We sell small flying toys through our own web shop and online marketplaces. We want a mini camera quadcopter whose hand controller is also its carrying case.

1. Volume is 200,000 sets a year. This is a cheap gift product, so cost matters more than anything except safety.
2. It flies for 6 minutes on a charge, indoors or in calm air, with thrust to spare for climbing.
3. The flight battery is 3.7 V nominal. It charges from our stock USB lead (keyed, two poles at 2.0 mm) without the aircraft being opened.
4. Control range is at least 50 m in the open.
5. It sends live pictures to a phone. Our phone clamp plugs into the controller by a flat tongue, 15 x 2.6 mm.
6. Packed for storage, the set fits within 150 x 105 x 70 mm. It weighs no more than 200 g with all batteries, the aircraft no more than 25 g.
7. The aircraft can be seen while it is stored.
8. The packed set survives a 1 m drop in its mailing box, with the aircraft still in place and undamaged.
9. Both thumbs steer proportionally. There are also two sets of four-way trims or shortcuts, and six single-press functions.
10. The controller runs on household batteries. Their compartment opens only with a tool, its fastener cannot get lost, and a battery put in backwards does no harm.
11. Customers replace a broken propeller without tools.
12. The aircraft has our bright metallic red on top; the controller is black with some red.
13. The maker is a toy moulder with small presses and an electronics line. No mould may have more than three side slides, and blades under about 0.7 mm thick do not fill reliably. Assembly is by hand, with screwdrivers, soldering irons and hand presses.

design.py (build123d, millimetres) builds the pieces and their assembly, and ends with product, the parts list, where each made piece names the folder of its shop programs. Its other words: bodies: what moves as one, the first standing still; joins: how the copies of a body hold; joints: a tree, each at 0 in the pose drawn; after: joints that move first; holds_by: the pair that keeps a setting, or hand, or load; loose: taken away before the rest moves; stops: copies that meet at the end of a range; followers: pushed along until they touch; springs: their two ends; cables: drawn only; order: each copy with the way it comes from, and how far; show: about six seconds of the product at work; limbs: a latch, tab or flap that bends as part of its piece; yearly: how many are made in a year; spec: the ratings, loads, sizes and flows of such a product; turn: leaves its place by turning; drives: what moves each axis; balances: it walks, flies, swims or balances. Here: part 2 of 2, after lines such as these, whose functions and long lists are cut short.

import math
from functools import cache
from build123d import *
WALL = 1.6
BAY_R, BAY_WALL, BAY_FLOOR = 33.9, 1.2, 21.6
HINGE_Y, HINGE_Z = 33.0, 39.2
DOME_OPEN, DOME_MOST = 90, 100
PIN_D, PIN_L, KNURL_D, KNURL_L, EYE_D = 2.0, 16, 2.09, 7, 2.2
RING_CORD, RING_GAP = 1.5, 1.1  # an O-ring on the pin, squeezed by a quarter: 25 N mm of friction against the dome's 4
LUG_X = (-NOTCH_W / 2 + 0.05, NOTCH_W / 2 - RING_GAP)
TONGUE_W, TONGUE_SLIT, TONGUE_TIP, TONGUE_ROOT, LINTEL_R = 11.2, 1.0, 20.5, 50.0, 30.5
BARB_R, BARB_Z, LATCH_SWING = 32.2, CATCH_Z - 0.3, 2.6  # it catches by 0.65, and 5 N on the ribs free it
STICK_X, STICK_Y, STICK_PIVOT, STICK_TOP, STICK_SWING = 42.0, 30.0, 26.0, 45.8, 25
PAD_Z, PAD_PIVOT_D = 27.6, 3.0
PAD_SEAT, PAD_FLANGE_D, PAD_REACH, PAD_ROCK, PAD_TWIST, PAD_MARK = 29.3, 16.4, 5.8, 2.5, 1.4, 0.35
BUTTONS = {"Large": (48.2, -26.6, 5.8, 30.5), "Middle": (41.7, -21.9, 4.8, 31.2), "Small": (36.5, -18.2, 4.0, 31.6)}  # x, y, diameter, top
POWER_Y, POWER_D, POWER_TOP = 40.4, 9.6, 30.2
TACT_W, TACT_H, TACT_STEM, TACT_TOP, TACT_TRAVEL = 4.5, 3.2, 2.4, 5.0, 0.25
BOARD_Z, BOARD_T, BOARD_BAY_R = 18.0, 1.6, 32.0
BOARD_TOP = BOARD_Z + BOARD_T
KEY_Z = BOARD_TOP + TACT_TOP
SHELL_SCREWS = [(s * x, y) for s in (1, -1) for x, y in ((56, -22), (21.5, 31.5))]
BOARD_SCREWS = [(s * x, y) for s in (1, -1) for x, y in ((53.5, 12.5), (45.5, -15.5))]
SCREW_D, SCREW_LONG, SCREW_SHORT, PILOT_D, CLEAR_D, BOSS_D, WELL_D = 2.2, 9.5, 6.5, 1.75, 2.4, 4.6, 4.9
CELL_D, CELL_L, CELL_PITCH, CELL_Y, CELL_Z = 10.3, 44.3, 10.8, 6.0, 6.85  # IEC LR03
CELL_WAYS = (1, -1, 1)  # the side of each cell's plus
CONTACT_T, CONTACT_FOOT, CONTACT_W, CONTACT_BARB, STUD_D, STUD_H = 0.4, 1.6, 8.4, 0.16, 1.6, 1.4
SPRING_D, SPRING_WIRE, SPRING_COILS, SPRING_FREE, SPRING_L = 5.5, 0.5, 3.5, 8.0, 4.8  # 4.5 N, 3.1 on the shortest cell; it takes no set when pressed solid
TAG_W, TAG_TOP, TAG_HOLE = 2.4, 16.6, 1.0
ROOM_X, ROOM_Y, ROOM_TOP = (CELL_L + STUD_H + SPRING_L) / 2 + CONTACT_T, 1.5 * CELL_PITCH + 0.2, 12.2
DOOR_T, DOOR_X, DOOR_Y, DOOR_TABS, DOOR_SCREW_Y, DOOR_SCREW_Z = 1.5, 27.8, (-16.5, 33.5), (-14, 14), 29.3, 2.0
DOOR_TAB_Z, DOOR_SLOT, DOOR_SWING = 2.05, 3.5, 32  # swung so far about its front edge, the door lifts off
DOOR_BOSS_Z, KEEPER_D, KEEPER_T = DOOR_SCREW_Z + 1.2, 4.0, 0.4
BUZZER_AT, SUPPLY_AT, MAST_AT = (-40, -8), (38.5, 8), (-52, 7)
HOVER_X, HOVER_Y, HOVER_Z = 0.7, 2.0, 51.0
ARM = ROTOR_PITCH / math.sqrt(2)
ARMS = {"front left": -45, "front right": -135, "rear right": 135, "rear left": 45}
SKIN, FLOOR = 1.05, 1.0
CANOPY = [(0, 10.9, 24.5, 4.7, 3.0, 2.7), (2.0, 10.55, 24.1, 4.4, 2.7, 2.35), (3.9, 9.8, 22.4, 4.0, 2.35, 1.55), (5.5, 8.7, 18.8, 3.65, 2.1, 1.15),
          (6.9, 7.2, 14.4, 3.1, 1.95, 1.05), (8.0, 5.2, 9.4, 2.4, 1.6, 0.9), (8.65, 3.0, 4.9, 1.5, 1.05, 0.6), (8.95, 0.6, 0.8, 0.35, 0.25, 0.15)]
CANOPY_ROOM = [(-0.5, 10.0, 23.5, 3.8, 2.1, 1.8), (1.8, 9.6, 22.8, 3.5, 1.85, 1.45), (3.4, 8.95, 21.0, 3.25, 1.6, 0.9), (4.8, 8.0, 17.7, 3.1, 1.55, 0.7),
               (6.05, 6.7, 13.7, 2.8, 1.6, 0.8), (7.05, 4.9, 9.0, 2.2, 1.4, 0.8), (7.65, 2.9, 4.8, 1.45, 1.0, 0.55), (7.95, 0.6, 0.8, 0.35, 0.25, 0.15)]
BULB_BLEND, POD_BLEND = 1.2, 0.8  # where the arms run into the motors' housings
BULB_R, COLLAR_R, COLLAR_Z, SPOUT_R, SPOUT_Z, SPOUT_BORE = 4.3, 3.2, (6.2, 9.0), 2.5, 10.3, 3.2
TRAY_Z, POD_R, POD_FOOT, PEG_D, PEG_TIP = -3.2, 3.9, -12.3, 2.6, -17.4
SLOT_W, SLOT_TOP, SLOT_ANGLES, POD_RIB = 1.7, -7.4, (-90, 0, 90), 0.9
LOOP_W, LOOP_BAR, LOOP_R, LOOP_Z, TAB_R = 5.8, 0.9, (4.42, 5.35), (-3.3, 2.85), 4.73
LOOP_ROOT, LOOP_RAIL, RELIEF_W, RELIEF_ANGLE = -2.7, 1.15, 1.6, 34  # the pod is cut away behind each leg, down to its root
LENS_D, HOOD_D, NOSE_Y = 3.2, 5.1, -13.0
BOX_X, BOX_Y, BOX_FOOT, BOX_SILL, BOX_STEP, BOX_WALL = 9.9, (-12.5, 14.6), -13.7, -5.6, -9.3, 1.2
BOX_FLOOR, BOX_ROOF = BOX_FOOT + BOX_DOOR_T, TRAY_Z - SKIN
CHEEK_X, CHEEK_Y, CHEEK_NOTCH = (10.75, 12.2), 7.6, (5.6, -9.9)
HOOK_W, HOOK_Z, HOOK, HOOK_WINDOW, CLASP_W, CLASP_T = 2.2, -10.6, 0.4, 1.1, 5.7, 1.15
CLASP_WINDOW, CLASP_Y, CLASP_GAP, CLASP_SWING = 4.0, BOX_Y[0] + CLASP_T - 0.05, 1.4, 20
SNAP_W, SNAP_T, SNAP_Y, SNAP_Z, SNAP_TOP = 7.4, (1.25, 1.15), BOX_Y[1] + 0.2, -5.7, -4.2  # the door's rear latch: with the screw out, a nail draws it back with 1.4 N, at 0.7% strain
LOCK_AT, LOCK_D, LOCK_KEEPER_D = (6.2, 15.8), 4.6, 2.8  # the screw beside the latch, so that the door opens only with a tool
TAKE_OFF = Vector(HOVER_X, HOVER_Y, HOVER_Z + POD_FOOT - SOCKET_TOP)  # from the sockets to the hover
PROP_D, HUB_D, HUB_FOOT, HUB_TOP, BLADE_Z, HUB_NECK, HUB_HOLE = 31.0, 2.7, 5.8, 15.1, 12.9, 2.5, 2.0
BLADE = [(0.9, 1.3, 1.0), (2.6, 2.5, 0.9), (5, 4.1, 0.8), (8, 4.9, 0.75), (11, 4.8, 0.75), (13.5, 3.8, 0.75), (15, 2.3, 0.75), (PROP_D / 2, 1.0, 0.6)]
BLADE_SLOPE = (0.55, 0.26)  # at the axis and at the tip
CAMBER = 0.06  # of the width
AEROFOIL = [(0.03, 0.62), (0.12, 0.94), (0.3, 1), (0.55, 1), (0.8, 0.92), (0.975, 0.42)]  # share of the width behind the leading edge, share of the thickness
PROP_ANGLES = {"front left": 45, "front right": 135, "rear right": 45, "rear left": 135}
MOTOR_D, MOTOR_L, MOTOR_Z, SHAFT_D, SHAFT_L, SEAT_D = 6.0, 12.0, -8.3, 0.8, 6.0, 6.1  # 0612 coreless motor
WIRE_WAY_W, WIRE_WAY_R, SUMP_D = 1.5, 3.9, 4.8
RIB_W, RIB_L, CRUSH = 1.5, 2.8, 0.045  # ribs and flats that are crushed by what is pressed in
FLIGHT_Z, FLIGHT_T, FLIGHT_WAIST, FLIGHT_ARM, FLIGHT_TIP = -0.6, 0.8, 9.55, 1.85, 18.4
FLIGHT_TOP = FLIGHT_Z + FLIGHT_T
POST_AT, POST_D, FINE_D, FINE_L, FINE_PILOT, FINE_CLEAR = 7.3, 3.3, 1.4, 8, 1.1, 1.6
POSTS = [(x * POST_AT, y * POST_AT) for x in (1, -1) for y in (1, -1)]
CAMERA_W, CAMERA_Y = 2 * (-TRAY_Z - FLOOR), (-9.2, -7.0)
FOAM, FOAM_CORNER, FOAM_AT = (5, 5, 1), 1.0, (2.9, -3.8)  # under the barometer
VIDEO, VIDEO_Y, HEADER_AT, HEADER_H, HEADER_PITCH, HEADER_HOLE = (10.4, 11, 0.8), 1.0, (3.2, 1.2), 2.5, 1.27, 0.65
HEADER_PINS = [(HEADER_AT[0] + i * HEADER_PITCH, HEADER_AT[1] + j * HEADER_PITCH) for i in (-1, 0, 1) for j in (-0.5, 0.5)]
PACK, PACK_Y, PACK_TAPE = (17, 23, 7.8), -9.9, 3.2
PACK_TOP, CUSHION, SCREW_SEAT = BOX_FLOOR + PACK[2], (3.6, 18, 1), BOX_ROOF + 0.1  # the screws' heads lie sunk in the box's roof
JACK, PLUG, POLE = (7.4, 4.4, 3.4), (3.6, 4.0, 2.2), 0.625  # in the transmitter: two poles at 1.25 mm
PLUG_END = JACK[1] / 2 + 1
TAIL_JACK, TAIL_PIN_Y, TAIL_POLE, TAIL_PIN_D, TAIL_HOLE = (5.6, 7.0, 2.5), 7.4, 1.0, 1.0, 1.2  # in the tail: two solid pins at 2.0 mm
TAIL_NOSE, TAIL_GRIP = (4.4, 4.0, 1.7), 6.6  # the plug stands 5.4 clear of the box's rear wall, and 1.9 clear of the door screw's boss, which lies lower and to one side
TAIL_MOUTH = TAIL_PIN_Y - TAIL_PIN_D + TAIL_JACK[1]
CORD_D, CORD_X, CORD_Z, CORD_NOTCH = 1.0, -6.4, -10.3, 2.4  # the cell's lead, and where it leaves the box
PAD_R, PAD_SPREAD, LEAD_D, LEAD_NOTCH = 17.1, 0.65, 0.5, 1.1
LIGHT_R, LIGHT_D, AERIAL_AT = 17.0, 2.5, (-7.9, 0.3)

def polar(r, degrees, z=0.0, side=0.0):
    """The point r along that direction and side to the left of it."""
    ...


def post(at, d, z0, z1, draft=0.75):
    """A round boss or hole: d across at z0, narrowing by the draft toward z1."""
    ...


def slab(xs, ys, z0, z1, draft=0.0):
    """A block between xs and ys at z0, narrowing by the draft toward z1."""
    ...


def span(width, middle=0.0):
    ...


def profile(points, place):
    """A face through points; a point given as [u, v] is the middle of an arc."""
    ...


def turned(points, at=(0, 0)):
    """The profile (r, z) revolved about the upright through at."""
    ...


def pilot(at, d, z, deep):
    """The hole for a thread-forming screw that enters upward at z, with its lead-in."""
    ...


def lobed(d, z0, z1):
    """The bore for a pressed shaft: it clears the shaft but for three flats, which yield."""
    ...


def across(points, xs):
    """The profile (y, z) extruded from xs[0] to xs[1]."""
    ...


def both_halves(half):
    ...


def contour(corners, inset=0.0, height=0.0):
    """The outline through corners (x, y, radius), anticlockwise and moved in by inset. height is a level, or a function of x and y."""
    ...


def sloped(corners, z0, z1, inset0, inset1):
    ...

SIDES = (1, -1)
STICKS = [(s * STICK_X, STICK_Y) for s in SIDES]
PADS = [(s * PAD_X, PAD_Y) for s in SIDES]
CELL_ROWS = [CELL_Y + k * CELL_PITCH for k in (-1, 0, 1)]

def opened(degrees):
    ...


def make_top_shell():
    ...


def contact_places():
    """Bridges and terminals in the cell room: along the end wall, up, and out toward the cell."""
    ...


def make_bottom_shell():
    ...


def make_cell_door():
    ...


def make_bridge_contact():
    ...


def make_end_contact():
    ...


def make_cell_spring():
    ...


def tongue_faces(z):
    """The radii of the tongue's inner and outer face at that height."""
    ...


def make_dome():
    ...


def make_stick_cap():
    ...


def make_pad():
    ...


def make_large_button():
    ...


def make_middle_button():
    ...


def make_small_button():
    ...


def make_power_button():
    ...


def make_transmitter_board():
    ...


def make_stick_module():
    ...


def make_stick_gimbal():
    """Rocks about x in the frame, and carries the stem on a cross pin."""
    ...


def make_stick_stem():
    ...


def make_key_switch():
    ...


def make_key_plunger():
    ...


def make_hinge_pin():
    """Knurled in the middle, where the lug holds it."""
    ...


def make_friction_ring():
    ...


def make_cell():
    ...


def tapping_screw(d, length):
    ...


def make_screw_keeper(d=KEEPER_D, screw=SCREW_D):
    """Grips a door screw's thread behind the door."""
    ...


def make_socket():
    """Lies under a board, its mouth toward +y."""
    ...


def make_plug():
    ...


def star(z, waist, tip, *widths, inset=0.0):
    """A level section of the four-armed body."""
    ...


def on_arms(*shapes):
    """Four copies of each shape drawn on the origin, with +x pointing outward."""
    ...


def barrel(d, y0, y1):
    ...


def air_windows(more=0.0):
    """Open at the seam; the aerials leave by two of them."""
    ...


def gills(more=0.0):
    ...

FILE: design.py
def make_canopy():
    motor_top, (z0, z1) = MOTOR_Z + MOTOR_L, COLLAR_Z
    bulb = turned([(0, 0), (BULB_R, 0), [BULB_R - 0.3, motor_top], (COLLAR_R + 0.1, z0), (COLLAR_R, z0), (COLLAR_R - 0.05, z1), (SPOUT_R + 0.03, z1), (SPOUT_R, SPOUT_Z), (0, SPOUT_Z)])
    bore = turned([(0, -1), (SEAT_D / 2 + 0.3, -1), (SEAT_D / 2 + 0.05, 0.5), (SEAT_D / 2, motor_top + 0.2), (2.5, motor_top + 0.2), (2.25, z0),
                   (SPOUT_BORE / 2 + 0.03, z1 - 0.9), (SPOUT_BORE / 2, SPOUT_Z + 1), (0, SPOUT_Z + 1)])
    tab = post((0, 0), 2 * TAB_R, 0, LOOP_Z[1] - LOOP_RAIL - 0.25, 0) & slab((3.5, 6), span(LOOP_W - 2 * LOOP_BAR - 0.3), 0, 2)
    with BuildPart() as canopy:
        add(Solid.make_loft([star(*row) for row in CANOPY]))
        add(on_arms(bulb.rotate(Axis.Z, 180)))
        fillet(canopy.edges(Select.NEW), BULB_BLEND)
        add(on_arms(tab))
        add(barrel(HOOD_D, NOSE_Y, -9) & slab(span(8), (-15, -8), 0, 5))
        with BuildPart(mode=Mode.SUBTRACT):
            add(Solid.make_loft([star(*row) for row in CANOPY_ROOM]))
            add(on_arms(post((0, 0), SEAT_D + 1.8, -1, 9, 2)), mode=Mode.SUBTRACT)
            add([post(at, POST_D - 0.3, FLIGHT_TOP, 9, -0.6) for at in POSTS], mode=Mode.SUBTRACT)
        add([*on_arms(bore), barrel(LENS_D + 0.1, NOSE_Y - 1, -8.5)], mode=Mode.SUBTRACT)
        add([pilot(at, FINE_PILOT, FLIGHT_TOP, 5.2) for at in POSTS], mode=Mode.SUBTRACT)
        add(on_arms(slab((-5, -2), span(WIRE_WAY_W + 0.3), -1, LEAD_NOTCH, 1)), mode=Mode.SUBTRACT)  # passes the motor's leads
        add([*air_windows(), *gills()], mode=Mode.SUBTRACT)
    return canopy.part


def pod_bore(more=0.0):
    seat, sump = SEAT_D / 2 + more, SUMP_D / 2 + more
    floor = POD_FOOT + SKIN - more
    return turned([(0, 1), (seat + 0.11, 1), (seat - 0.02, MOTOR_Z - more), (sump, MOTOR_Z - more), (sump - 0.05, floor), (0, floor)])


def loop_reliefs():
    """Free a loop's two legs from the pod's wall."""
    reach = post((0, 0), 2 * LOOP_R[0] + 0.04, LOOP_ROOT - 1, 1, -0.55)
    return [(reach & slab((2, 6), span(RELIEF_W), LOOP_ROOT, 0.3, -1)).rotate(Axis.Z, s * RELIEF_ANGLE) for s in SIDES]


def snap_loop():
    """Catches the canopy's tab."""
    (r0, r1), (z0, z1), root = LOOP_R, LOOP_Z, LOOP_ROOT
    ring = turned([(3.7, z0 - 0.8), (r1 - 0.4, z0), (r1 - 0.03, z0 + 0.7), (r1, 0), (r1 - 0.03, z1 - 0.2), (r1 - 0.2, z1), (r0 + 0.4, z1), (r0, z1 - 0.5),
                   (r0 - 0.05, root + 0.3), [r0 - 0.14, root + 0.09], (r0 - 0.35, root), (3.7, root)])
    ring &= slab((2, 6), span(LOOP_W), 0, -5, 0.55) + slab((2, 6), span(LOOP_W), 0, 4, 0.55)
    return ring - slab((2, 6), span(LOOP_W - 2 * LOOP_BAR - 0.06), z1 - LOOP_RAIL, -5, -0.55)


def tail_slot():
    return slab(span(TAIL_JACK[0] + 0.3), (TAIL_MOUTH - TAIL_JACK[1] - 0.15, 14), 0, TRAY_Z - 1, -1)


def make_lower_shell():
    peg, floor = PEG_D / 2, TRAY_Z + FLOOR
    pod = turned([(0, 0), (BULB_R, 0), (BULB_R - 0.05, -1.8), [BULB_R - 0.12, -2.8], (POD_R + 0.05, -3.8), (POD_R - 0.05, POD_FOOT + 0.3), (POD_R - 0.35, POD_FOOT), (peg + 0.03, POD_FOOT),
                  (peg - 0.02, PEG_TIP + 1.25), [peg - 0.38, PEG_TIP + 0.38], (0.1, PEG_TIP), (0, PEG_TIP)])
    fittings = [slab((3, POD_R + 0.45), span(POD_RIB + 0.1), -2.2, SLOT_TOP, 0.6).rotate(Axis.Z, a) for a in SLOT_ANGLES]
    fittings += [slab((-WIRE_WAY_R - SKIN - 0.05, -2), span(WIRE_WAY_W + 2 * SKIN + 0.1), -1, POD_FOOT + 0.02, 0.6)]
    slots = [slab((1.9, 6), span(SLOT_W), SLOT_TOP, POD_FOOT - 0.5, -0.6).rotate(Axis.Z, a) for a in SLOT_ANGLES]
    plan = CANOPY[0][1:]
    with BuildPart() as shell:
        add(Solid.make_loft([star(0, *plan), star(TRAY_Z + 0.45, *plan, inset=0.08), star(TRAY_Z, *plan, inset=0.4)], ruled=True))
        add(on_arms(pod))
        fillet(shell.edges(Select.NEW), POD_BLEND)
        add(on_arms(*fittings))
        add(on_arms(*slots, *loop_reliefs()), mode=Mode.SUBTRACT)
        add(on_arms(snap_loop()))
        add(barrel(HOOD_D, NOSE_Y, -9) & slab(span(8), (-15, -8), 0, -5))
        with BuildPart(mode=Mode.SUBTRACT):
            add(Solid.make_loft([star(0, *plan, inset=SKIN - 0.02), star(floor, *plan, inset=SKIN + 0.03)], ruled=True))
            add([post(at, POST_D, FLIGHT_Z, -4, 0) for at in POSTS], mode=Mode.SUBTRACT)
        way = slab((-WIRE_WAY_R, -1), span(WIRE_WAY_W), POD_FOOT + SKIN, -1, -0.6)
        add([*on_arms(pod_bore() + way), barrel(LENS_D + 0.1, NOSE_Y - 1, -8.5)], mode=Mode.SUBTRACT)
        # the socket's slot, the screw holes, and a window under each arm's lamp
        add([tail_slot(), *(post(at, FINE_CLEAR, 0, -5, 0) for at in POSTS), *on_arms(post((LIGHT_R - ARM, 0), LIGHT_D, floor + 0.5, -5, -3))], mode=Mode.SUBTRACT)
        # four ribs in each seat hold the can against its torque
        inner, outer = MOTOR_D / 2 - CRUSH, SEAT_D / 2 + 0.2
        rib = across([(inner, MOTOR_Z), (outer, MOTOR_Z), (outer, MOTOR_Z + RIB_L + 1), (inner, MOTOR_Z + RIB_L)], span(RIB_W + 1))
        rib &= slab(span(RIB_W), span(9), MOTOR_Z, 0, 3)
        add(on_arms(*(rib.rotate(Axis.Z, angle) for angle in (45, 135, 225, 315))))
    return shell.part


def box_room():
    (y0, y1), w = BOX_Y, BOX_WALL
    room = slab(span(2 * (BOX_X - w)), (y0 + w, y1 - w), BOX_ROOF, BOX_FOOT - 1, -0.6)
    room += [post(at, 2 * FINE_D + 0.4, SCREW_SEAT - 0.2, SCREW_SEAT + 0.6, 45) for at in POSTS]  # countersinks
    return room - slab(span(CLASP_W + 2 * w + 0.3), (y0 - 1, y0 + CLASP_T + w), BOX_FLOOR, 0, -0.6)


def box_step():
    """The box stands lower under the nose."""
    return slab(span(24), (BOX_Y[0] - 1, BOX_STEP), BOX_SILL, 0)


def cheek_notch(side):
    return slab((side * 9, side * 14), (CHEEK_NOTCH[0], 9), CHEEK_NOTCH[1], -15, -0.6)


def cord_notch():
    """Open at the foot, so that the cell goes in with its lead."""
    return slab(span(CORD_NOTCH, CORD_X), (BOX_Y[1] - 2, BOX_Y[1] + 1), CORD_Z + CORD_D, BOX_FOOT - 1, -1)


def make_battery_box():
    (y0, y1), (waist, flare) = BOX_Y, CHEEK_X
    with BuildPart() as box:
        add(sloped(both_halves([(BOX_X, y0, 0.4), (BOX_X, y1, 0.4)]), BOX_FOOT, TRAY_Z, -0.1, 0))
        for s in SIDES:
            cheek = lambda z, e: profile([(9.5, -CHEEK_Y + e), (flare - e, -CHEEK_Y + e), [waist - e, 0], (flare - e, CHEEK_Y - e), (9.5, CHEEK_Y - e)], lambda x, y: Vector(s * x, y, z)).outer_wire()
            add(Solid.make_loft([cheek(BOX_FOOT, -0.15), cheek(TRAY_Z, 0)], ruled=True) - cheek_notch(s))
        add(post(LOCK_AT, LOCK_D, BOX_FOOT, BOX_ROOF))  # the boss for the door's screw
        add([box_room(), box_step()], mode=Mode.SUBTRACT)
        # the channel and window for the door's clasp
        add([slab(span(4.6), (y0 - 1, y0 + CLASP_T), HOOK_Z, 0), slab(span(CLASP_W + 0.3), (y0 - 1, y0 + CLASP_T), HOOK_Z + 0.1, -15)], mode=Mode.SUBTRACT)
        add([slab(span(CLASP_WINDOW), (y0 - 1, y0 + 3), HOOK_Z - 0.05, HOOK_Z + 1.9), slab(span(CLASP_W + 0.3), (y0 - 1, y0 + 3), BOX_FLOOR, -15)], mode=Mode.SUBTRACT)
        # the same for its latch, the lead's notch and the screw holes
        add([slab(span(CLASP_WINDOW), (y1 - 2, y1 + 1), SNAP_Z - 0.05, BOX_ROOF), slab(span(SNAP_W + 0.3), (y1 - 2, y1 + 1), BOX_FLOOR, -15)], mode=Mode.SUBTRACT)
        add([cord_notch(), *(post(at, FINE_CLEAR, 0, -5, 0) for at in POSTS)], mode=Mode.SUBTRACT)
        # room for the door's ear and for the washer, and the pilot hole of the door's screw
        seat = BOX_FLOOR + KEEPER_T + 0.1
        add([slab(span(LOCK_D + 0.4, LOCK_AT[0]), (y1 - 2, y1 + 5), BOX_FLOOR, -15), post(LOCK_AT, LOCK_KEEPER_D + 0.3, BOX_FLOOR - 1, seat, 0), pilot(LOCK_AT, FINE_PILOT, seat, 6.9)], mode=Mode.SUBTRACT)
    return box.part


def hook_windows():
    """Let the mould reach under the door's two hooks."""
    return [slab(span(HOOK_W + 0.2), (CLASP_Y, CLASP_Y + HOOK_WINDOW), BOX_FOOT - 1, HOOK_Z),
            slab(span(HOOK_W + 0.2), (SNAP_Y - HOOK_WINDOW, SNAP_Y + SNAP_T[0] + 0.5), SNAP_Z, BOX_FOOT - 1, -0.6)]


def make_battery_door():
    """Its stiff clasp hooks into the box's front; it then swings up until the tall latch at its rear clicks, and a screw beside that locks it."""
    (y0, y1), top, (root, tip) = BOX_Y, BOX_FLOOR, SNAP_T
    front, rear = lambda points: [(CLASP_Y - u, z) for u, z in points], lambda points: [(SNAP_Y + u, z) for u, z in points]
    with BuildPart() as door:
        add(slab(span(2 * (BOX_X - BOX_WALL) - 0.1), (y0 + BOX_WALL + CLASP_GAP, y1 - BOX_WALL - 0.05), BOX_FOOT, top))
        add(across(front([(-2.5, BOX_FOOT), (CLASP_T, BOX_FOOT), (CLASP_T, HOOK_Z), (0, HOOK_Z), (0, top), (-2.5, top)]), span(CLASP_W)))
        add(across(front([(CLASP_T - 0.25, HOOK_Z), (CLASP_T - 0.35, HOOK_Z + 1.2), (0, HOOK_Z + 1.2), (-HOOK - 0.1, HOOK_Z + 0.4), (-HOOK - 0.1, HOOK_Z)]), span(HOOK_W)))
        # the latch, bevelled at the top for a nail
        leaf = rear([(-2.5, BOX_FOOT), (root + 0.02, BOX_FOOT), (tip + 0.07, SNAP_TOP), (0.35, SNAP_TOP), (0.07, SNAP_TOP - 0.3), (0, top), (-2.5, top)])
        add(across(leaf, span(SNAP_W + 1)) & slab(span(SNAP_W), (y1 - 4, y1 + 4), BOX_FOOT, 0, 0.6))
        add(across(rear([(0.5, SNAP_Z), (0.5, SNAP_TOP - 0.3), (0.07, SNAP_TOP - 0.3), (-HOOK - 0.25, SNAP_Z + 0.2), (-HOOK - 0.25, SNAP_Z)]), span(HOOK_W)))
        # the ear for the screw, with its countersink
        x0, x1, end = SNAP_W / 2 - 0.3, LOCK_AT[0] + LOCK_D / 2, LOCK_AT[1] + LOCK_D / 2
        add(sloped([(x0, y1 - 3, 0), (x1, y1 - 3, 0), (x1, end, 1.5), (x0, end, 1.5)], BOX_FOOT, top, 0, 0))
        add([*hook_windows(), post(LOCK_AT, 2 * FINE_D + 0.4, BOX_FOOT - 0.2, BOX_FOOT + 0.6, 45), post(LOCK_AT, FINE_CLEAR, BOX_FOOT - 1, top + 1, 0)], mode=Mode.SUBTRACT)
    return door.part


def blade_slope(r):
    return BLADE_SLOPE[0] + (BLADE_SLOPE[1] - BLADE_SLOPE[0]) * r / (PROP_D / 2)


def propeller(hand):
    """Cambered blades, their round edge leading and their tapered one trailing; hand 1 turns anticlockwise seen from above, -1 clockwise."""
    sections = []
    for r, width, thick in BLADE:
        side = lambda up: [(u, up * share * thick / 2) for u, share in AEROFOIL]
        ring = [(hand * width * (0.5 - u), z + 4 * CAMBER * width * u * (1 - u)) for u, z in [(0, 0), *side(1), (1, 0), *side(-1)[::-1]]]
        steps = [0.45, 0.65, 0.9, 1, 1, 0.8, 0.4]
        knots = [sum((steps + steps[::-1])[:k]) for k in range(len(ring) + 1)]
        sections.append(Wire([Edge.make_spline([(r, y, BLADE_Z + z + hand * y * blade_slope(r)) for y, z in ring], periodic=True, parameters=knots)]))
    blade, r = Solid.make_loft(sections), HUB_D / 2
    with BuildPart() as prop:
        add(turned([(0, HUB_FOOT), (HUB_NECK / 2 - 0.05, HUB_FOOT), (HUB_NECK / 2, SPOUT_Z + 0.5), (r + 0.05, BLADE_Z - 1.4), (r + 0.15, BLADE_Z - 0.9), (r + 0.15, BLADE_Z + 0.8),
                    [r - 0.15, HUB_TOP - 0.5], (0.55, HUB_TOP), (0, HUB_TOP)]).rotate(Axis.Z, 90))
        add([blade, blade.rotate(Axis.Z, 180)])
        shaft_top = MOTOR_Z + MOTOR_L + SHAFT_L
        add([lobed(SHAFT_D, HUB_FOOT, shaft_top), post((0, 0), SHAFT_D + 0.35, HUB_FOOT, HUB_FOOT + 0.4, 35), post((0, 0), SHAFT_D, HUB_TOP, HUB_TOP - HUB_HOLE)], mode=Mode.SUBTRACT)
    return prop.part


def make_propeller_cw():
    return propeller(-1)


def make_propeller_ccw():
    return propeller(1)


def flight_plan():
    """Corners of the flight board: four short arms, and a notch for the camera."""
    corners, knee = [], FLIGHT_WAIST - FLIGHT_ARM * math.sqrt(2)
    for angle in (-45, 45, 135, 225):
        points = [(polar(FLIGHT_WAIST, angle - 45, side=knee), 8), (polar(FLIGHT_TIP, angle, side=-FLIGHT_ARM), 0.6),
                  (polar(FLIGHT_TIP, angle, side=FLIGHT_ARM), 0.6), (polar(FLIGHT_WAIST, angle + 45, side=-knee), 8)]
        corners += [(p.X, p.Y, r) for p, r in points]
    x, y = CAMERA_W / 2 + 0.4, CAMERA_Y[1] + 0.1
    return corners + [(-x, -FLIGHT_WAIST, 0.5), (-x, y, 0.5), (x, y, 0.5), (x, -FLIGHT_WAIST, 0.5)]


def make_flight_board():
    with BuildPart() as board:
        with BuildSketch():
            add(Face(contour(flight_plan())))
            with Locations(POSTS):
                Circle(FINE_CLEAR / 2, mode=Mode.SUBTRACT)
            with Locations([*HEADER_PINS, AERIAL_AT]):
                Circle(HEADER_HOLE / 2, mode=Mode.SUBTRACT)
            with Locations([(x, TAIL_PIN_Y) for x in span(2 * TAIL_POLE)]):
                Circle(TAIL_HOLE / 2, mode=Mode.SUBTRACT)
        extrude(amount=FLIGHT_T)
    return board.part


def foam_pad(wide, long, thick):
    with BuildPart() as foam:
        with BuildSketch():
            RectangleRounded(wide, long, FOAM_CORNER)
        extrude(amount=thick)
    return foam.part


def make_sensor_foam():  # stuck to the tray; its dry, open-cell face lies on the barometer's port
    return foam_pad(*FOAM)


def make_cell_cushion():  # holds the pouch on the door, with room to swell
    return foam_pad(*CUSHION)


# ---------------------------------------------------------------- bought for the aircraft
def make_motor_can():
    """Can, end cap and the fixed magnet; the shaft runs in bushes at both ends of the magnet."""
    r, bush = MOTOR_D / 2, SHAFT_D / 2 + 0.02
    with BuildPart() as can:
        add(turned([(0, 0), (r - 0.2, 0), (r, 0.2), (r, MOTOR_L - 0.2), (r - 0.2, MOTOR_L), (bush, MOTOR_L), (bush, 2.95),
                    (2.0, 2.95), (2.0, MOTOR_L - 0.8), (r - 0.3, MOTOR_L - 0.8), (r - 0.3, 1.35), (0, 1.35)]))
    return can.part


def make_motor_rotor():
    """Shaft and bell winding."""
    r, top = SHAFT_D / 2, MOTOR_L + SHAFT_L
    with BuildPart() as rotor:
        add(turned([(0, 1.4), (0.7, 1.4), (0.7, 2.2), (2.55, 2.2), (2.55, MOTOR_L - 1.2), (2.15, MOTOR_L - 1.2), (2.15, 2.9), (r, 2.9), (r, top - 0.1), (r - 0.1, top), (0, top)]))
    return rotor.part


def make_camera():
    with BuildPart() as camera:
        add([slab(span(CAMERA_W), CAMERA_Y, *span(CAMERA_W)), barrel(LENS_D, NOSE_Y + 0.1, CAMERA_Y[0])])
        add(barrel(LENS_D - 0.9, NOSE_Y, NOSE_Y + 0.5), mode=Mode.SUBTRACT)
        with Locations((0, NOSE_Y + 1.3, 0)):
            Sphere(1.15)
    return camera.part

def make_video_board():
    """Stands on its header, whose four supply pins lead its heat into the flight board's planes."""
    top = HEADER_H + VIDEO[2]
    with BuildPart() as board:
        add(slab(span(VIDEO[0]), span(VIDEO[1], VIDEO_Y), HEADER_H, top))
        add([slab(span(7), span(6, VIDEO_Y + 0.8), top, top + 1), slab(span(5), span(1.9, VIDEO_Y - VIDEO[1] / 2 + 0.95), top, top + 0.7)])
        add([slab(span(3 * HEADER_PITCH, HEADER_AT[0]), span(2 * HEADER_PITCH, HEADER_AT[1]), 0, HEADER_H), *(post(at, HEADER_HOLE - 0.2, 1, -FLIGHT_T - 0.5, 0) for at in HEADER_PINS)])
    return board.part


def plug_nose(gap):
    """Keyed by two bevelled corners."""
    x, z, middle = TAIL_NOSE[0] / 2 + gap, TAIL_NOSE[2] / 2 + gap, -TAIL_JACK[2] / 2
    section = profile([(-x, z), (x, z), (x, 0.5 - z), (x - 0.5, -z), (0.5 - x, -z), (-x, 0.5 - z)], lambda u, w: Vector(u, TAIL_MOUTH, middle + w))
    return Solid.extrude(section, (0, -TAIL_NOSE[1], 0))


def make_flight_socket():
    """Lies under the flight board, its pins soldered through it."""
    with BuildPart() as socket:
        add(slab(span(TAIL_JACK[0]), (TAIL_MOUTH - TAIL_JACK[1], TAIL_MOUTH), 0, -TAIL_JACK[2]))
        add([post((x, TAIL_PIN_Y), TAIL_PIN_D, -0.5, FLIGHT_T + 0.5, 0) for x in span(2 * TAIL_POLE)])
        add(plug_nose(0.05), mode=Mode.SUBTRACT)
    return socket.part


def make_flight_plug():
    end = TAIL_MOUTH + TAIL_GRIP
    with BuildPart() as plug:
        add([plug_nose(0), slab(span(TAIL_JACK[0]), (TAIL_MOUTH, end), 0, -TAIL_JACK[2])])
        add([slab(span(TAIL_JACK[0] + 0.6), span(0.6, end - y), 0, -TAIL_JACK[2]) for y in (0.3, 1.7, 3.1)])
    return plug.part


def make_aircraft_screw():
    """Countersunk; its origin is the top of its head."""
    d = FINE_D
    with BuildPart() as screw:
        add(turned([(0, -FINE_L), (0.1 * d, -FINE_L), (d / 2, 0.8 * d - FINE_L), (d / 2, -d / 2), (d, 0), (0, 0)]))
        with BuildSketch():
            Rectangle(d, 0.22 * d)
            Rectangle(0.22 * d, d)
        extrude(amount=-0.35 * d, mode=Mode.SUBTRACT)
    return screw.part


def make_flight_cell():
    with BuildPart() as cell:
        add(slab(span(PACK[0]), (0, PACK[1] - PACK_TAPE), 0, PACK[2]))
        fillet(cell.edges().filter_by(Axis.Y), 1.2)
        add(slab(span(PACK[0] - 2.4), (PACK[1] - PACK_TAPE, PACK[1]), 0.5, 4.0))
    return cell.part


# ================================================================ places
HOVER = Pos(HOVER_X, HOVER_Y, HOVER_Z)
OPENED = opened(DOME_OPEN)
UPSIDE_DOWN = Rot(180, 0, 0)
HANDS = {"front left": "CW", "front right": "CCW", "rear right": "CW", "rear left": "CCW"}  # like hands on the diagonals, which the aircraft needs to steer
PAD_KEYS = [(x + p.X, y + p.Y, a + 90) for x, y in PADS for a in range(0, 360, 90) for p in [polar(PAD_REACH, a)]]
BUTTON_KEYS = [(s * x, y, s * 53) for x, y, _, _ in BUTTONS.values() for s in SIDES] + [(0, POWER_Y, 0)]
SUPPLY_PLACE = Pos(*SUPPLY_AT, BOARD_Z)
UNDER_BOARD = HOVER * Pos(0, 0, FLIGHT_Z)
FINE_SEATS = [(x, y, SCREW_SEAT) for x, y in POSTS] + [(*LOCK_AT, BOX_FOOT)]  # the last one locks the battery door
SPRING_SEATS = [(Vector(-s * (ROOM_X - CONTACT_T), y, CELL_Z), s) for s, y in zip(CELL_WAYS, CELL_ROWS)]


def rotor_place(name, z=0.0):
    return HOVER * Pos(polar(ARM, ARMS[name], z))


def of_hand(hand):
    return [name for name in ARMS if HANDS[name] == hand]


if __name__ == "__main__":
    bridges, ends = contact_places()
    stick_module, gimbal, stick_stem, stick_cap, pad = make_stick_module(), make_stick_gimbal(), make_stick_stem(), make_stick_cap(), make_pad()
    large, middle, small = make_large_button(), make_middle_button(), make_small_button()
    tact, tact_stem = make_key_switch(), make_key_plunger()
    bridge, end, spring, cell = make_bridge_contact(), make_end_contact(), make_cell_spring(), make_cell()
    long_screw, short_screw, fine_screw = tapping_screw(SCREW_D, SCREW_LONG), tapping_screw(SCREW_D, SCREW_SHORT), make_aircraft_screw()
    can, rotor, prop_cw, prop_ccw, cushion = make_motor_can(), make_motor_rotor(), make_propeller_cw(), make_propeller_ccw(), make_cell_cushion()
    assembly = Compound(children=[
        Location() * make_bottom_shell(),  # Bottom shell-1
        Location() * make_top_shell(),  # Top shell-1
        OPENED * make_dome(),  # Dome-1
        Pos(0, HINGE_Y, HINGE_Z) * Rot(0, 90, 0) * make_hinge_pin(),  # Hinge pin-1
        Pos(LUG_X[1] + RING_GAP / 2, HINGE_Y, HINGE_Z) * Rot(0, 90, 0) * make_friction_ring(),  # Friction ring-1
        Pos(0, 0, BOARD_Z) * make_transmitter_board(),  # Transmitter board-1
        *[Pos(x, y, BOARD_TOP) * stick_module for x, y in STICKS],  # Stick module
        *[Pos(x, y, STICK_PIVOT) * gimbal for x, y in STICKS],  # Stick gimbal
        *[Pos(x, y, STICK_PIVOT) * stick_stem for x, y in STICKS],  # Stick stem
        *[Pos(x, y, STICK_PIVOT) * stick_cap for x, y in STICKS],  # Stick cap
        *[Pos(x, y, PAD_Z) * pad for x, y in PADS],  # Pad
        *[Pos(x, y, KEY_Z) * large for x, y, _ in BUTTON_KEYS[0:2]],  # Large button
        *[Pos(x, y, KEY_Z) * middle for x, y, _ in BUTTON_KEYS[2:4]],  # Middle button
        *[Pos(x, y, KEY_Z) * small for x, y, _ in BUTTON_KEYS[4:6]],  # Small button
        Pos(0, POWER_Y, KEY_Z) * make_power_button(),  # Power button-1
        *[Pos(x, y, BOARD_TOP) * Rot(0, 0, a) * tact for x, y, a in PAD_KEYS + BUTTON_KEYS],  # Key switch
        *[Pos(x, y, BOARD_TOP) * tact_stem for x, y, _ in PAD_KEYS + BUTTON_KEYS],  # Key plunger
        SUPPLY_PLACE * make_socket(),  # Socket-1
        SUPPLY_PLACE * make_plug(),  # Plug-1
        *[place * bridge for place in bridges],  # Bridge contact
        *[place * end for place in ends],  # End contact
        *[Pos(seat) * Rot(0, 90 * s, 0) * spring for seat, s in SPRING_SEATS],  # Cell spring
        *[Pos(seat) * Rot(0, 90 * s, 0) * Pos(0, 0, SPRING_L) * cell for seat, s in SPRING_SEATS],  # AAA cell
        Location() * make_cell_door(),  # Cell door-1
        *[Pos(x, y, BOARD_Z - WALL) * UPSIDE_DOWN * long_screw for x, y in SHELL_SCREWS],  # Shell screw
        *[Pos(x, y, BOARD_Z) * UPSIDE_DOWN * short_screw for x, y in BOARD_SCREWS],  # Board screw
        Pos(0, DOOR_SCREW_Y, DOOR_SCREW_Z) * UPSIDE_DOWN * short_screw,  # Door screw-1
        Pos(0, DOOR_SCREW_Y, DOOR_BOSS_Z) * make_screw_keeper(),  # Screw keeper-1
        HOVER * make_lower_shell(),  # Lower shell-1
        HOVER * make_canopy(),  # Canopy-1
        HOVER * make_battery_box(),  # Battery box-1
        HOVER * make_battery_door(),  # Battery door-1
        UNDER_BOARD * make_flight_board(),  # Flight board-1
        UNDER_BOARD * make_flight_socket(),  # Flight socket-1
        UNDER_BOARD * make_flight_plug(),  # Flight plug-1
        HOVER * Pos(*FOAM_AT, TRAY_Z + FLOOR) * make_sensor_foam(),  # Sensor foam-1
        HOVER * Pos(0, 0, FLIGHT_TOP) * make_video_board(),  # Video board-1
        HOVER * make_camera(),  # Camera-1
        HOVER * Pos(0, PACK_Y, BOX_FLOOR) * make_flight_cell(),  # Flight cell-1
        *[HOVER * Pos(s * (PACK[0] - CUSHION[0]) / 2, 0, PACK_TOP) * cushion for s in SIDES],  # Cell cushion
        *[HOVER * Pos(x, y, z) * UPSIDE_DOWN * fine_screw for x, y, z in FINE_SEATS],  # Aircraft screw
        HOVER * Pos(*LOCK_AT, BOX_FLOOR) * make_screw_keeper(LOCK_KEEPER_D, FINE_D),  # Fine keeper-1
        *[rotor_place(name, MOTOR_Z) * can for name in of_hand("CW")],  # Motor CW
        *[rotor_place(name, MOTOR_Z) * can for name in of_hand("CCW")],  # Motor CCW
        *[rotor_place(name, MOTOR_Z) * rotor for name in of_hand("CW")],  # Rotor CW
        *[rotor_place(name, MOTOR_Z) * rotor for name in of_hand("CCW")],  # Rotor CCW
        *[rotor_place(name) * Rot(0, 0, PROP_ANGLES[name]) * prop_cw for name in of_hand("CW")],  # Propeller CW
        *[rotor_place(name) * Rot(0, 0, PROP_ANGLES[name]) * prop_ccw for name in of_hand("CCW")],  # Propeller CCW
    ])


# ================================================================ product
X, Y, Z, FORWARD, DOWN = [1, 0, 0], [0, 1, 0], [0, 0, 1], [0, -1, 0], [0, 0, -1]
MOTORS = {name: f"{HANDS[name]}-{of_hand(HANDS[name]).index(name) + 1}" for name in ARMS}
HAND_NAMES = ("right", "left")
BUTTON_NAMES = [(f"{side} {size.lower()} button", f"{size} button-{k + 1}") for size in BUTTONS for k, side in enumerate(HAND_NAMES)] + [("power button", "Power button-1")]
PAD_KEY_NAMES = [(f"{side} pad key {k + 1}", f"Pad-{n + 1}") for n, side in enumerate(HAND_NAMES) for k in range(4)]


def copies(name, count):
    return [f"{name}-{k + 1}" for k in range(count)]


def rotors(turns):
    return {f"{name} rotor": 360 * turns for name in ARMS}


def aloft(point):
    return list(Vector(point) + HOVER.position)


def wire(body, d, colour, *way):
    place = aloft if body == "aircraft" else list
    return {"d": d, "finish": f"{colour} plastic", "through": [[body, place(point), list(heading)] for point, heading in way]}


def motor_lead(name, side, colour):
    """From the end cap, round under the can, up the wire way and in to its pad on top of the arm, where it is soldered before the canopy goes on."""
    angle, up, y, bend = ARMS[name], ARM - WIRE_WAY_R + 0.42, side * 0.35, 3 * LEAD_D
    inward, over = polar(-1, angle), FLIGHT_TOP + LEAD_D / 2
    return wire("aircraft", LEAD_D, colour, (polar(ARM + 0.5, angle, MOTOR_Z, y), DOWN), (polar(ARM - 1.5, angle, MOTOR_Z - 2.3, y), inward), (polar(up, angle, MOTOR_Z - 0.2, y), Z),
                (polar(up, angle, over - bend, y), Z), (polar(up - bend, angle, over, y), inward), (polar(PAD_R, angle, over, side * PAD_SPREAD), inward))


def cell_lead(side, colour):
    """From the cell's taped end out through the box's rear, round a loop of slack and into the plug."""
    x, end, z = CORD_X + side * 0.55, TAIL_MOUTH + TAIL_GRIP, FLIGHT_Z - TAIL_JACK[2] / 2
    return wire("aircraft", CORD_D, colour, ((x, PACK_Y + PACK[1], CORD_Z), Y), ((x, end, CORD_Z), Y), ((CORD_X / 2 + side * 0.8, end + 5.2, (CORD_Z + z) / 2), [0.6, 0, 0.8]),
                ((side * TAIL_POLE, end, z), FORWARD))


def supply_lead(side, colour):
    """From an end contact's tag over the cell room, round a loop that lets the shells part, and into the plug."""
    tag, out = Vector(side * (ROOM_X - CONTACT_T / 2), CELL_Y + side * CELL_PITCH, TAG_Z), side * POLE
    start = [(tag, X)] + [((21, 21, TAG_Z), [1, 0.3, 0])] * (side < 0)  # the minus lead passes behind the plus tag
    loop = [((33, 22 - 3 * out, 12), [1, 0.6, -0.6]), ((44, 30 - out, 8), X), ((52 - out, 22, 8), FORWARD), ((46, 16 + 2 * out, 11), [-1, 0.2, 0.4])]
    return wire("transmitter", 1.0, colour, *start, *loop, (SUPPLY_END + Vector(out, 2, 0), FORWARD), (SUPPLY_END + Vector(out, 0, 0), FORWARD))


VIDEO_Z = FLIGHT_TOP + HEADER_H
SUPPLY_END = Vector(SUPPLY_AT[0], SUPPLY_AT[1] + PLUG_END, BOARD_Z - JACK[2] / 2)
TAG_Z = TAG_TOP - TAG_W / 2
PARKED = -TAKE_OFF.length
SPRING_PLATES = ("End contact-2", "Bridge contact-1", "Bridge contact-2")
MOTOR = "coreless motor 0612 3.7 V 0.6 A, 1.8 A blocked, {}"
KEY = "tactile switch 4.5 x 4.5 x 5, 1.6 N, 50 mA"
STICK = "thumb stick module 16 mm, two 10k potentiometers, spring centred"
ABS, BLACK, RED, GREY = "ABS", "#2e2e30 plastic", "#e0242a plastic", "#b9babc plastic"

product = {
    "name": "Nano quadcopter with storage transmitter",
    "yearly": 200000,
    "balances": True,
    "pieces": {
        "Bottom shell": {"folder": "bottom_shell", "material": ABS, "finish": BLACK},
        "Top shell": {"folder": "top_shell", "material": ABS, "finish": BLACK},
        "Dome": {"folder": "dome", "material": "PC", "finish": "clear"},
        "Cell door": {"folder": "cell_door", "material": ABS, "finish": BLACK},
        "Stick cap": {"folder": "stick_cap", "material": ABS, "finish": RED},
        "Pad": {"folder": "pad", "material": ABS, "finish": RED},
        "Large button": {"folder": "large_button", "material": ABS, "finish": BLACK},
        "Middle button": {"folder": "middle_button", "material": ABS, "finish": BLACK},
        "Small button": {"folder": "small_button", "material": ABS, "finish": BLACK},
        "Power button": {"folder": "power_button", "material": ABS, "finish": RED},
        "Transmitter board": {"folder": "transmitter_board", "material": "FR4", "finish": "green plastic"},
        "Bridge contact": {"folder": "bridge_contact", "material": "steel DC01", "finish": "nickel"},
        "End contact": {"folder": "end_contact", "material": "steel DC01", "finish": "nickel"},
        "Cell spring": {"folder": "cell_spring", "material": "spring steel", "finish": "nickel"},
        "Canopy": {"folder": "canopy", "material": ABS, "finish": "#c3161e paint"},  # metallised under a red lacquer
        "Lower shell": {"folder": "lower_shell", "material": ABS, "finish": GREY},
        "Battery box": {"folder": "battery_box", "material": ABS, "finish": GREY},
        "Battery door": {"folder": "battery_door", "material": ABS, "finish": GREY},
        "Propeller CW": {"folder": "propeller_cw", "material": "PP", "finish": BLACK},
        "Propeller CCW": {"folder": "propeller_ccw", "material": "PP", "finish": BLACK},
        "Flight board": {"folder": "flight_board", "material": "FR4", "finish": "green plastic"},
        "Sensor foam": {"folder": "sensor_foam", "material": "foam", "finish": "black foam"},
        "Cell cushion": {"folder": "cell_cushion", "material": "foam", "finish": "black foam"},
        **{f"{part} {hand}": {"bought": MOTOR.format(way), "material": "steel", "finish": "nickel", "grams": grams}
           for hand, way in (("CW", "clockwise"), ("CCW", "anticlockwise")) for part, grams in (("Motor", 1.1), ("Rotor", 0.25))},
        "Camera": {"bought": "camera module 0.3 MP with lens and flex tail", "material": "PC", "finish": "black plastic", "grams": 0.2},
        "Video board": {"bought": "Wi-Fi video module 3.7 V 0.5 W, with coax aerial, 2 x 3 header at 1.27 mm, enable and serial input", "material": "FR4", "finish": "blue plastic", "grams": 0.6},
        "Flight cell": {"bought": "lithium polymer cell 781723 3.7 V 220 mAh 25C, with a protection circuit that cuts at 5 A and by its own thermistor", "material": "aluminium", "finish": "black plastic", "grams": 5.5},
        "Socket": {"bought": "socket, 2 poles at 1.25 mm, right angle, 2.5 A", "material": "PA6", "finish": "white plastic", "grams": 0.1},
        "Plug": {"bought": "keyed plug, 2 poles at 1.25 mm, 2.5 A", "material": "PA6", "finish": "white plastic", "grams": 0.05},
        "Flight socket": {"bought": "socket, 2 solid pins at 2.0 mm, right angle, 9 A", "material": "PA6", "finish": "white plastic", "grams": 0.25},
        "Flight plug": {"bought": "keyed battery plug, 2 poles at 2.0 mm, 9 A", "material": "PA6", "finish": "white plastic", "grams": 0.25},
        "Stick module": {"bought": STICK, "material": "steel", "finish": "zinc steel", "grams": 3.4},
        "Stick gimbal": {"bought": STICK, "material": "acetal (POM)", "finish": "white plastic", "grams": 0.3},
        "Stick stem": {"bought": STICK, "material": "acetal (POM)", "finish": "black plastic", "grams": 0.2},
        "Key switch": {"bought": KEY, "material": "PA6", "finish": "black plastic", "grams": 0.12},
        "Key plunger": {"bought": KEY, "material": "PA6", "finish": "black plastic", "grams": 0.03},
        "Hinge pin": {"bought": f"knurled hinge pin {PIN_D:g} x {PIN_L}", "material": "stainless steel 304", "finish": "stainless steel", "grams": 0.4},
        "Friction ring": {"bought": f"ORING {PIN_D:g}x{RING_CORD}"},
        "AAA cell": {"bought": "CELL AAA", "grams": 11.5},
        "Shell screw": {"bought": f"TAPPING {SCREW_D}x{SCREW_LONG}"},
        "Board screw": {"bought": f"TAPPING {SCREW_D}x{SCREW_SHORT}"},
        "Door screw": {"bought": f"TAPPING {SCREW_D}x{SCREW_SHORT}"},
        "Screw keeper": {"bought": f"nylon retaining washer for a {SCREW_D} screw, {KEEPER_D:g} x {KEEPER_T}", "material": "PA6", "finish": "white plastic", "grams": 0.01},
        "Fine keeper": {"bought": f"nylon retaining washer for a {FINE_D} screw, {LOCK_KEEPER_D} x {KEEPER_T}", "material": "PA6", "finish": "white plastic", "grams": 0.01},
        "Aircraft screw": {"bought": f"countersunk thread-forming screw for plastics {FINE_D} x {FINE_L}", "material": "steel", "finish": "zinc steel", "grams": 0.09,
                           "threads": [{"male": True, "d": FINE_D, "pitch": -0.63, "from": [0, 0, -FINE_D / 2], "to": [0, 0, -FINE_L]}]},
    },
    "bodies": {
        "transmitter": ["Bottom shell-1", "Top shell-1"],
        "aircraft": ["Lower shell-1", "Canopy-1", "Battery box-1", "Battery door-1", "Flight board-1", "Sensor foam-1", "Video board-1", "Camera-1", "Flight cell-1", "Flight socket-1", "Flight plug-1",
                     *copies("Cell cushion", 2), *copies("Aircraft screw", 5), "Fine keeper-1", *(f"Motor {m}" for m in MOTORS.values())],
        **{f"{name} propeller": [f"Rotor {m}", f"Propeller {m}"] for name, m in MOTORS.items()},
        "dome": ["Dome-1"],
        **{f"{side} stick": [f"Stick stem-{k + 1}", f"Stick cap-{k + 1}"] for k, side in enumerate(HAND_NAMES)},
        **{f"{side} gimbal": [f"Stick gimbal-{k + 1}"] for k, side in enumerate(HAND_NAMES)},
        **{f"{side} pad": [f"Pad-{k + 1}"] for k, side in enumerate(HAND_NAMES)},
        **{name: [f"Key plunger-{k + 1}"] for k, (name, _) in enumerate(PAD_KEY_NAMES)},
        **{name: [cap, f"Key plunger-{k + 9}"] for k, (name, cap) in enumerate(BUTTON_NAMES)},
    },
    "joins": [
        *([part, "Transmitter board-1", "solder"] for part in [*copies("Stick module", 2), *copies("Key switch", 15), "Socket-1"]),
        *([f"Stick cap-{k}", f"Stick stem-{k}", "press"] for k in (1, 2)),
        ["Hinge pin-1", "Top shell-1", "press"],
        ["Plug-1", "Socket-1", "press"], ["Flight plug-1", "Flight socket-1", "press"],  # held by their contacts, and pulled by hand
        *([spring, plate, "solder"] for spring, plate in zip(copies("Cell spring", 3), SPRING_PLATES)),
        ["Screw keeper-1", "Door screw-1", "press"], ["Fine keeper-1", "Aircraft screw-5", "press"],
        *([f"Propeller {m}", f"Rotor {m}", "press"] for m in MOTORS.values()),
        *([f"Motor {m}", "Lower shell-1", "press"] for m in MOTORS.values()),
        ["Flight socket-1", "Flight board-1", "solder"], ["Video board-1", "Flight board-1", "solder"], ["Sensor foam-1", "Lower shell-1", "glue"], ["Camera-1", "Lower shell-1", "glue"],
        *([cushion, "Flight cell-1", "glue"] for cushion in copies("Cell cushion", 2)),
        ["Canopy-1", "Lower shell-1", "snap"], ["Battery door-1", "Battery box-1", "snap"],
    ],
    "joints": [
        # The aircraft flies free on its rotors' thrust and is parked by hand
        {"name": "climb", "type": "slide", "on": "transmitter", "moves": "aircraft", "at": aloft((0, 0, 0)), "axis": list(TAKE_OFF.normalized()),
         "range": [PARKED, -PARKED], "loose": True, "holds_by": "load"},
        *({"name": f"{name} rotor", "type": "hinge", "on": "aircraft", "moves": f"{name} propeller", "at": list(rotor_place(name).position), "axis": Z if HANDS[name] == "CCW" else DOWN} for name in ARMS),
        # The latch is pressed to open the dome; pushed shut, its ramp bends it in by itself
        {"name": "dome", "type": "hinge", "on": "transmitter", "moves": "dome", "at": [0, HINGE_Y, HINGE_Z], "axis": X, "range": [DOME_OPEN - DOME_MOST, DOME_OPEN],
         "after": {"climb": PARKED, "latch": LATCH_SWING}, "holds_by": ["Friction ring-1", "Dome-1"]},
        # Springs inside the bought modules return the sticks to the middle, and the keys to the top; holds_by names those units
        *({"name": name, "type": "hinge", "on": "transmitter", "moves": f"{HAND_NAMES[k]} gimbal", "at": [*STICKS[k], STICK_PIVOT], "axis": X, "range": [-STICK_SWING, STICK_SWING],
           "holds_by": [f"Stick module-{k + 1}", f"Stick gimbal-{k + 1}"]} for k, name in enumerate(("pitch", "throttle"))),
        *({"name": name, "type": "hinge", "on": f"{HAND_NAMES[k]} gimbal", "moves": f"{HAND_NAMES[k]} stick", "at": [*STICKS[k], STICK_PIVOT], "axis": Y, "range": [-STICK_SWING, STICK_SWING],
           "holds_by": [f"Stick gimbal-{k + 1}", f"Stick stem-{k + 1}"]} for k, name in enumerate(("roll", "yaw"))),
        # A pad rocks on its four sprung keys, about their middle; the thumb only tilts it
        *({"name": f"{side} pad", "type": "ball", "on": "transmitter", "moves": f"{side} pad", "at": [*PADS[k], PAD_Z], "axis": Z,
           "range": {"tilt": [-PAD_ROCK, PAD_ROCK], "lean": [-PAD_ROCK, PAD_ROCK], "turn": [-PAD_TWIST, PAD_TWIST]}, "holds_by": "hand"} for k, side in enumerate(HAND_NAMES)),
        *({"name": name, "type": "slide", "on": "transmitter", "moves": name, "at": [x, y, KEY_Z], "axis": Z, "range": [-TACT_TRAVEL, 0], "holds_by": [f"Key switch-{k + 1}", f"Key plunger-{k + 1}"]}
          for k, ((name, _), (x, y, _)) in enumerate(zip(PAD_KEY_NAMES + BUTTON_NAMES, PAD_KEYS + BUTTON_KEYS))),
    ],
    "limbs": [{"name": "latch", "of": "Dome-1", "box": [[-TONGUE_W / 2 - 0.5, -BAY_R - 1, TONGUE_TIP - 1], [TONGUE_W / 2 + 0.5, -28, TONGUE_ROOT - 1]],
               "at": list((OPENED * Pos(0, -sum(tongue_faces(TONGUE_ROOT - 1)) / 2, TONGUE_ROOT - 1)).position), "axis": X, "range": [0, LATCH_SWING]}],
    "followers": [{"joint": name, "between": [f"Key plunger-{k + 1}", pad], "toward": 1} for k, (name, pad) in enumerate(PAD_KEY_NAMES)],
    "stops": [{"joint": "climb", "at": PARKED, "between": ["Lower shell-1", "Top shell-1"]},
              *({"joint": "dome", "at": at, "between": ["Dome-1", "Top shell-1"]} for at in (DOME_OPEN - DOME_MOST, DOME_OPEN))],
    "springs": [{"copy": f"Cell spring-{k + 1}", "from": ["transmitter", list(seat)], "to": ["transmitter", list(seat + Vector(s * SPRING_L, 0, 0))]} for k, (seat, s) in enumerate(SPRING_SEATS)],
    # Direct drive, 0.53 mN m an ampere and 2.1 ohm: a hover (5 gf a rotor) takes 0.17 mN m at 32,000 rpm, full throttle (9 gf) 0.31 at 43,000
    "drives": [{"joint": f"{name} rotor", "by": [f"Motor {m}", f"Rotor {m}"], "rated": 0.00025, "peak": 0.00034, "speed": 300000, "brake": False} for name, m in MOTORS.items()],
    # Aircraft rails: VBAT 3.7 V, from the flight cell through Flight plug-1 and Flight socket-1 (9 A), feeds the motors, the lamps and, by its header, the video board (0.14 A):
    # 1.6 A in a hover, 2.6 A at full throttle, 7.2 A at most with all four rotors blocked, where the cell's protection cuts;
    # +3V0, 40 mA, from the flight board's regulator, feeds controller, inertial sensor, barometer and radio.
    # Each motor (0.6 A, 1.8 starting or blocked) hangs on its own two leads between VBAT and a low-side MOSFET (5 A); the camera reaches the video board by its flex tail.
    # There are no brakes, encoders or stop button: lost link, a stick command or the sag of VBAT under a blocked rotor drops the gates, which pull-downs hold off.
    # The controller passes the shutter and record keys on to the video board, and switches that off after a minute on the ground.
    # The plug at the tail is the aircraft's switch. Pulled, it goes into the USB charging lead (4.2 V, 0.45 A), a bought accessory; the cell stays in its box.
    # Transmitter rails: 4.5 V, 60 mA, from three AAA cells through Plug-1, Socket-1, a resettable fuse, a diode and a MOSFET, which the power
    # button turns on and the controller holds on; +3V0 from its regulator.
    "cables": [
        *(motor_lead(name, side, colour) for name in ARMS for side, colour in zip(SIDES, ("red", "blue") if HANDS[name] == "CW" else ("white", "black"))),
        cell_lead(1, "red"), cell_lead(-1, "black"),
        wire("aircraft", 0.2, "orange", ((0, CAMERA_Y[1] - 0.3, CAMERA_W / 2), Z), ((0, VIDEO_Y - VIDEO[1] / 2, VIDEO_Z + 1.1), Y)),
        # quarter-wave aerials, 31 mm: the control link's hangs out of the right flank and the video board's out of the tail, clear of the metallised canopy, cell and motors
        wire("aircraft", 0.5, "black", ((*AERIAL_AT, FLIGHT_TOP), [-0.5, 0, 0.85]), ((-10.3, AERIAL_AT[1], 1.3), [-1, 0, 0]), ((-19.5, AERIAL_AT[1], 0), [-1, 0, -0.45]),
             ((-26.5, AERIAL_AT[1], -6.5), [-0.4, 0, -1]), ((-28, AERIAL_AT[1], -15.5), DOWN)),
        wire("aircraft", 0.6, "black", ((2.3, VIDEO_Y + VIDEO[1] / 2, VIDEO_Z + 0.4), [0, 1, -0.5]), ((2.4, 10.2, 1.3), [0.1, 1, -0.25]), ((7, 20, 0.3), [0.55, 0.8, -0.25]),
             ((10.5, 25, -5.5), [0.2, 0.3, -1]), ((11, 25.8, -15), DOWN)),
        wire("transmitter", 0.8, "white", ((*MAST_AT, BOARD_Z), DOWN), ((MAST_AT[0] + 1, MAST_AT[1] - 4, BOARD_Z - 4), FORWARD), ((MAST_AT[0] + 2, MAST_AT[1] - 29, BOARD_Z - 4), FORWARD)),
        supply_lead(1, "red"), supply_lead(-1, "black"),
    ],
    "order": [
        {"put": ["Top shell-1"]},
        {"put": [*copies("Pad", 2), *(cap for _, cap in BUTTON_NAMES)], "from": DOWN, "travel": 20},
        {"group": "transmitter board", "steps": [
            {"put": ["Transmitter board-1"]},
            *({"put": [f"Key switch-{k + 1}", f"Key plunger-{k + 1}"], "from": Z, "travel": 12} for k in range(15)),
            *({"put": [f"Stick module-{k}", f"Stick gimbal-{k}", f"Stick stem-{k}"], "from": Z, "travel": 15} for k in (1, 2)),
            {"put": ["Socket-1"], "from": DOWN, "travel": 8},
            {"put": copies("Stick cap", 2), "from": Z, "travel": 20}]},
        {"put": ["@transmitter board"], "from": DOWN, "travel": 35},
        {"put": copies("Board screw", 4), "from": DOWN, "travel": 12},
        *({"group": f"sprung contact {k + 1}", "steps": [{"put": [plate]}, {"put": [f"Cell spring-{k + 1}"], "from": [CELL_WAYS[k], 0, 0], "travel": 6}]} for k, plate in enumerate(SPRING_PLATES)),
        {"group": "bottom", "steps": [{"put": ["Bottom shell-1"]}, *({"put": [plate], "from": DOWN, "travel": 20} for plate in ["End contact-1", *(f"@sprung contact {k}" for k in (1, 2, 3))])]},
        {"put": ["Plug-1"], "from": Y, "travel": 5},  # its leads are soldered to the end contacts' tags first
        {"put": ["@bottom"], "from": DOWN, "travel": 20},
        {"put": copies("Shell screw", 4), "from": DOWN, "travel": 28},
        {"put": copies("AAA cell", 3), "from": DOWN, "travel": 16},
        {"put": ["Screw keeper-1"], "from": DOWN, "travel": 6},
        {"put": ["Cell door-1"], "turn": {"at": [0, DOOR_Y[0], 0], "axis": X, "angle": -DOOR_SWING}, "from": DOWN, "travel": 8},
        {"put": ["Door screw-1"], "from": DOWN, "travel": 12},
        {"put": ["Dome-1"], "from": Z, "travel": 12},
        {"put": ["Friction ring-1"], "from": FORWARD, "travel": 8},
        {"put": ["Hinge pin-1"], "from": X, "travel": 18},
        {"group": "aircraft", "steps": [
            {"put": ["Lower shell-1"]},
            *({"put": [f"Motor {m}", f"Rotor {m}"], "from": Z, "travel": 14} for m in MOTORS.values()),
            {"put": ["Sensor foam-1"], "from": Z, "travel": 8},
            {"group": "flight board", "steps": [{"put": ["Flight board-1"]}, {"put": ["Flight socket-1"], "from": DOWN, "travel": 6}, {"put": ["Video board-1"], "from": Z, "travel": 6}]},
            {"put": ["@flight board"], "from": Z, "travel": 16},
            {"put": ["Camera-1"], "from": Z, "travel": 10},
            {"put": ["Canopy-1"], "from": Z, "travel": 14},
            {"put": ["Battery box-1"], "from": DOWN, "travel": 16},
            {"put": copies("Aircraft screw", 4), "from": DOWN, "travel": 20},
            {"put": [f"Propeller {m}" for m in MOTORS.values()], "from": Z, "travel": 8},
            {"group": "cell", "steps": [{"put": ["Flight cell-1"]}, {"put": copies("Cell cushion", 2), "from": Z, "travel": 5}]},
            {"put": ["@cell"], "from": DOWN, "travel": 14},
            {"put": ["Fine keeper-1"], "from": DOWN, "travel": 6},
            {"put": ["Battery door-1"], "turn": {"at": aloft((0, CLASP_Y + HOOK + 0.1, HOOK_Z)), "axis": X, "angle": -CLASP_SWING}, "path": [[0, -0.65, 0], [0, 0, -8]]},
            {"put": ["Aircraft screw-5"], "from": DOWN, "travel": 12},
            {"put": ["Flight plug-1"], "from": Y, "travel": 5}]},
        {"put": ["@aircraft"], "from": [0, -1, 1], "travel": 60},
    ],
    "show": [
        {"move": {"climb": -PARKED, "throttle": -STICK_SWING, "pitch": 12, **rotors(3)}, "seconds": 1.2, "steady": True},
        {"move": {"climb": 0, "throttle": 0, "yaw": 20, "pitch": 0, "roll": -20, "right pad.tilt": PAD_ROCK, **rotors(6)}, "seconds": 1.2, "steady": True},
        {"move": {"climb": PARKED, "throttle": STICK_SWING, "yaw": 0, "roll": 0, "right pad.tilt": 0, **rotors(8)}, "seconds": 1.0},
        {"move": {"throttle": 0, "dome": DOME_OPEN - 10}, "seconds": 0.9},
        {"move": {"dome": DOME_OPEN - 6, "latch": LATCH_SWING}, "seconds": 0.15, "steady": True},
        {"move": {"dome": DOME_OPEN}, "seconds": 0.2},
        {"move": {"latch": 0}, "seconds": 0.25},
        {"move": {"latch": LATCH_SWING}, "seconds": 0.2},
        {"move": {"dome": 0}, "seconds": 0.8},
        {"move": {"climb": 0, "latch": 0, **rotors(11)}, "seconds": 1.1},
    ],
    "spec": {"grams": 155, "volts": 3.7, "run_hours": 0.1},
}
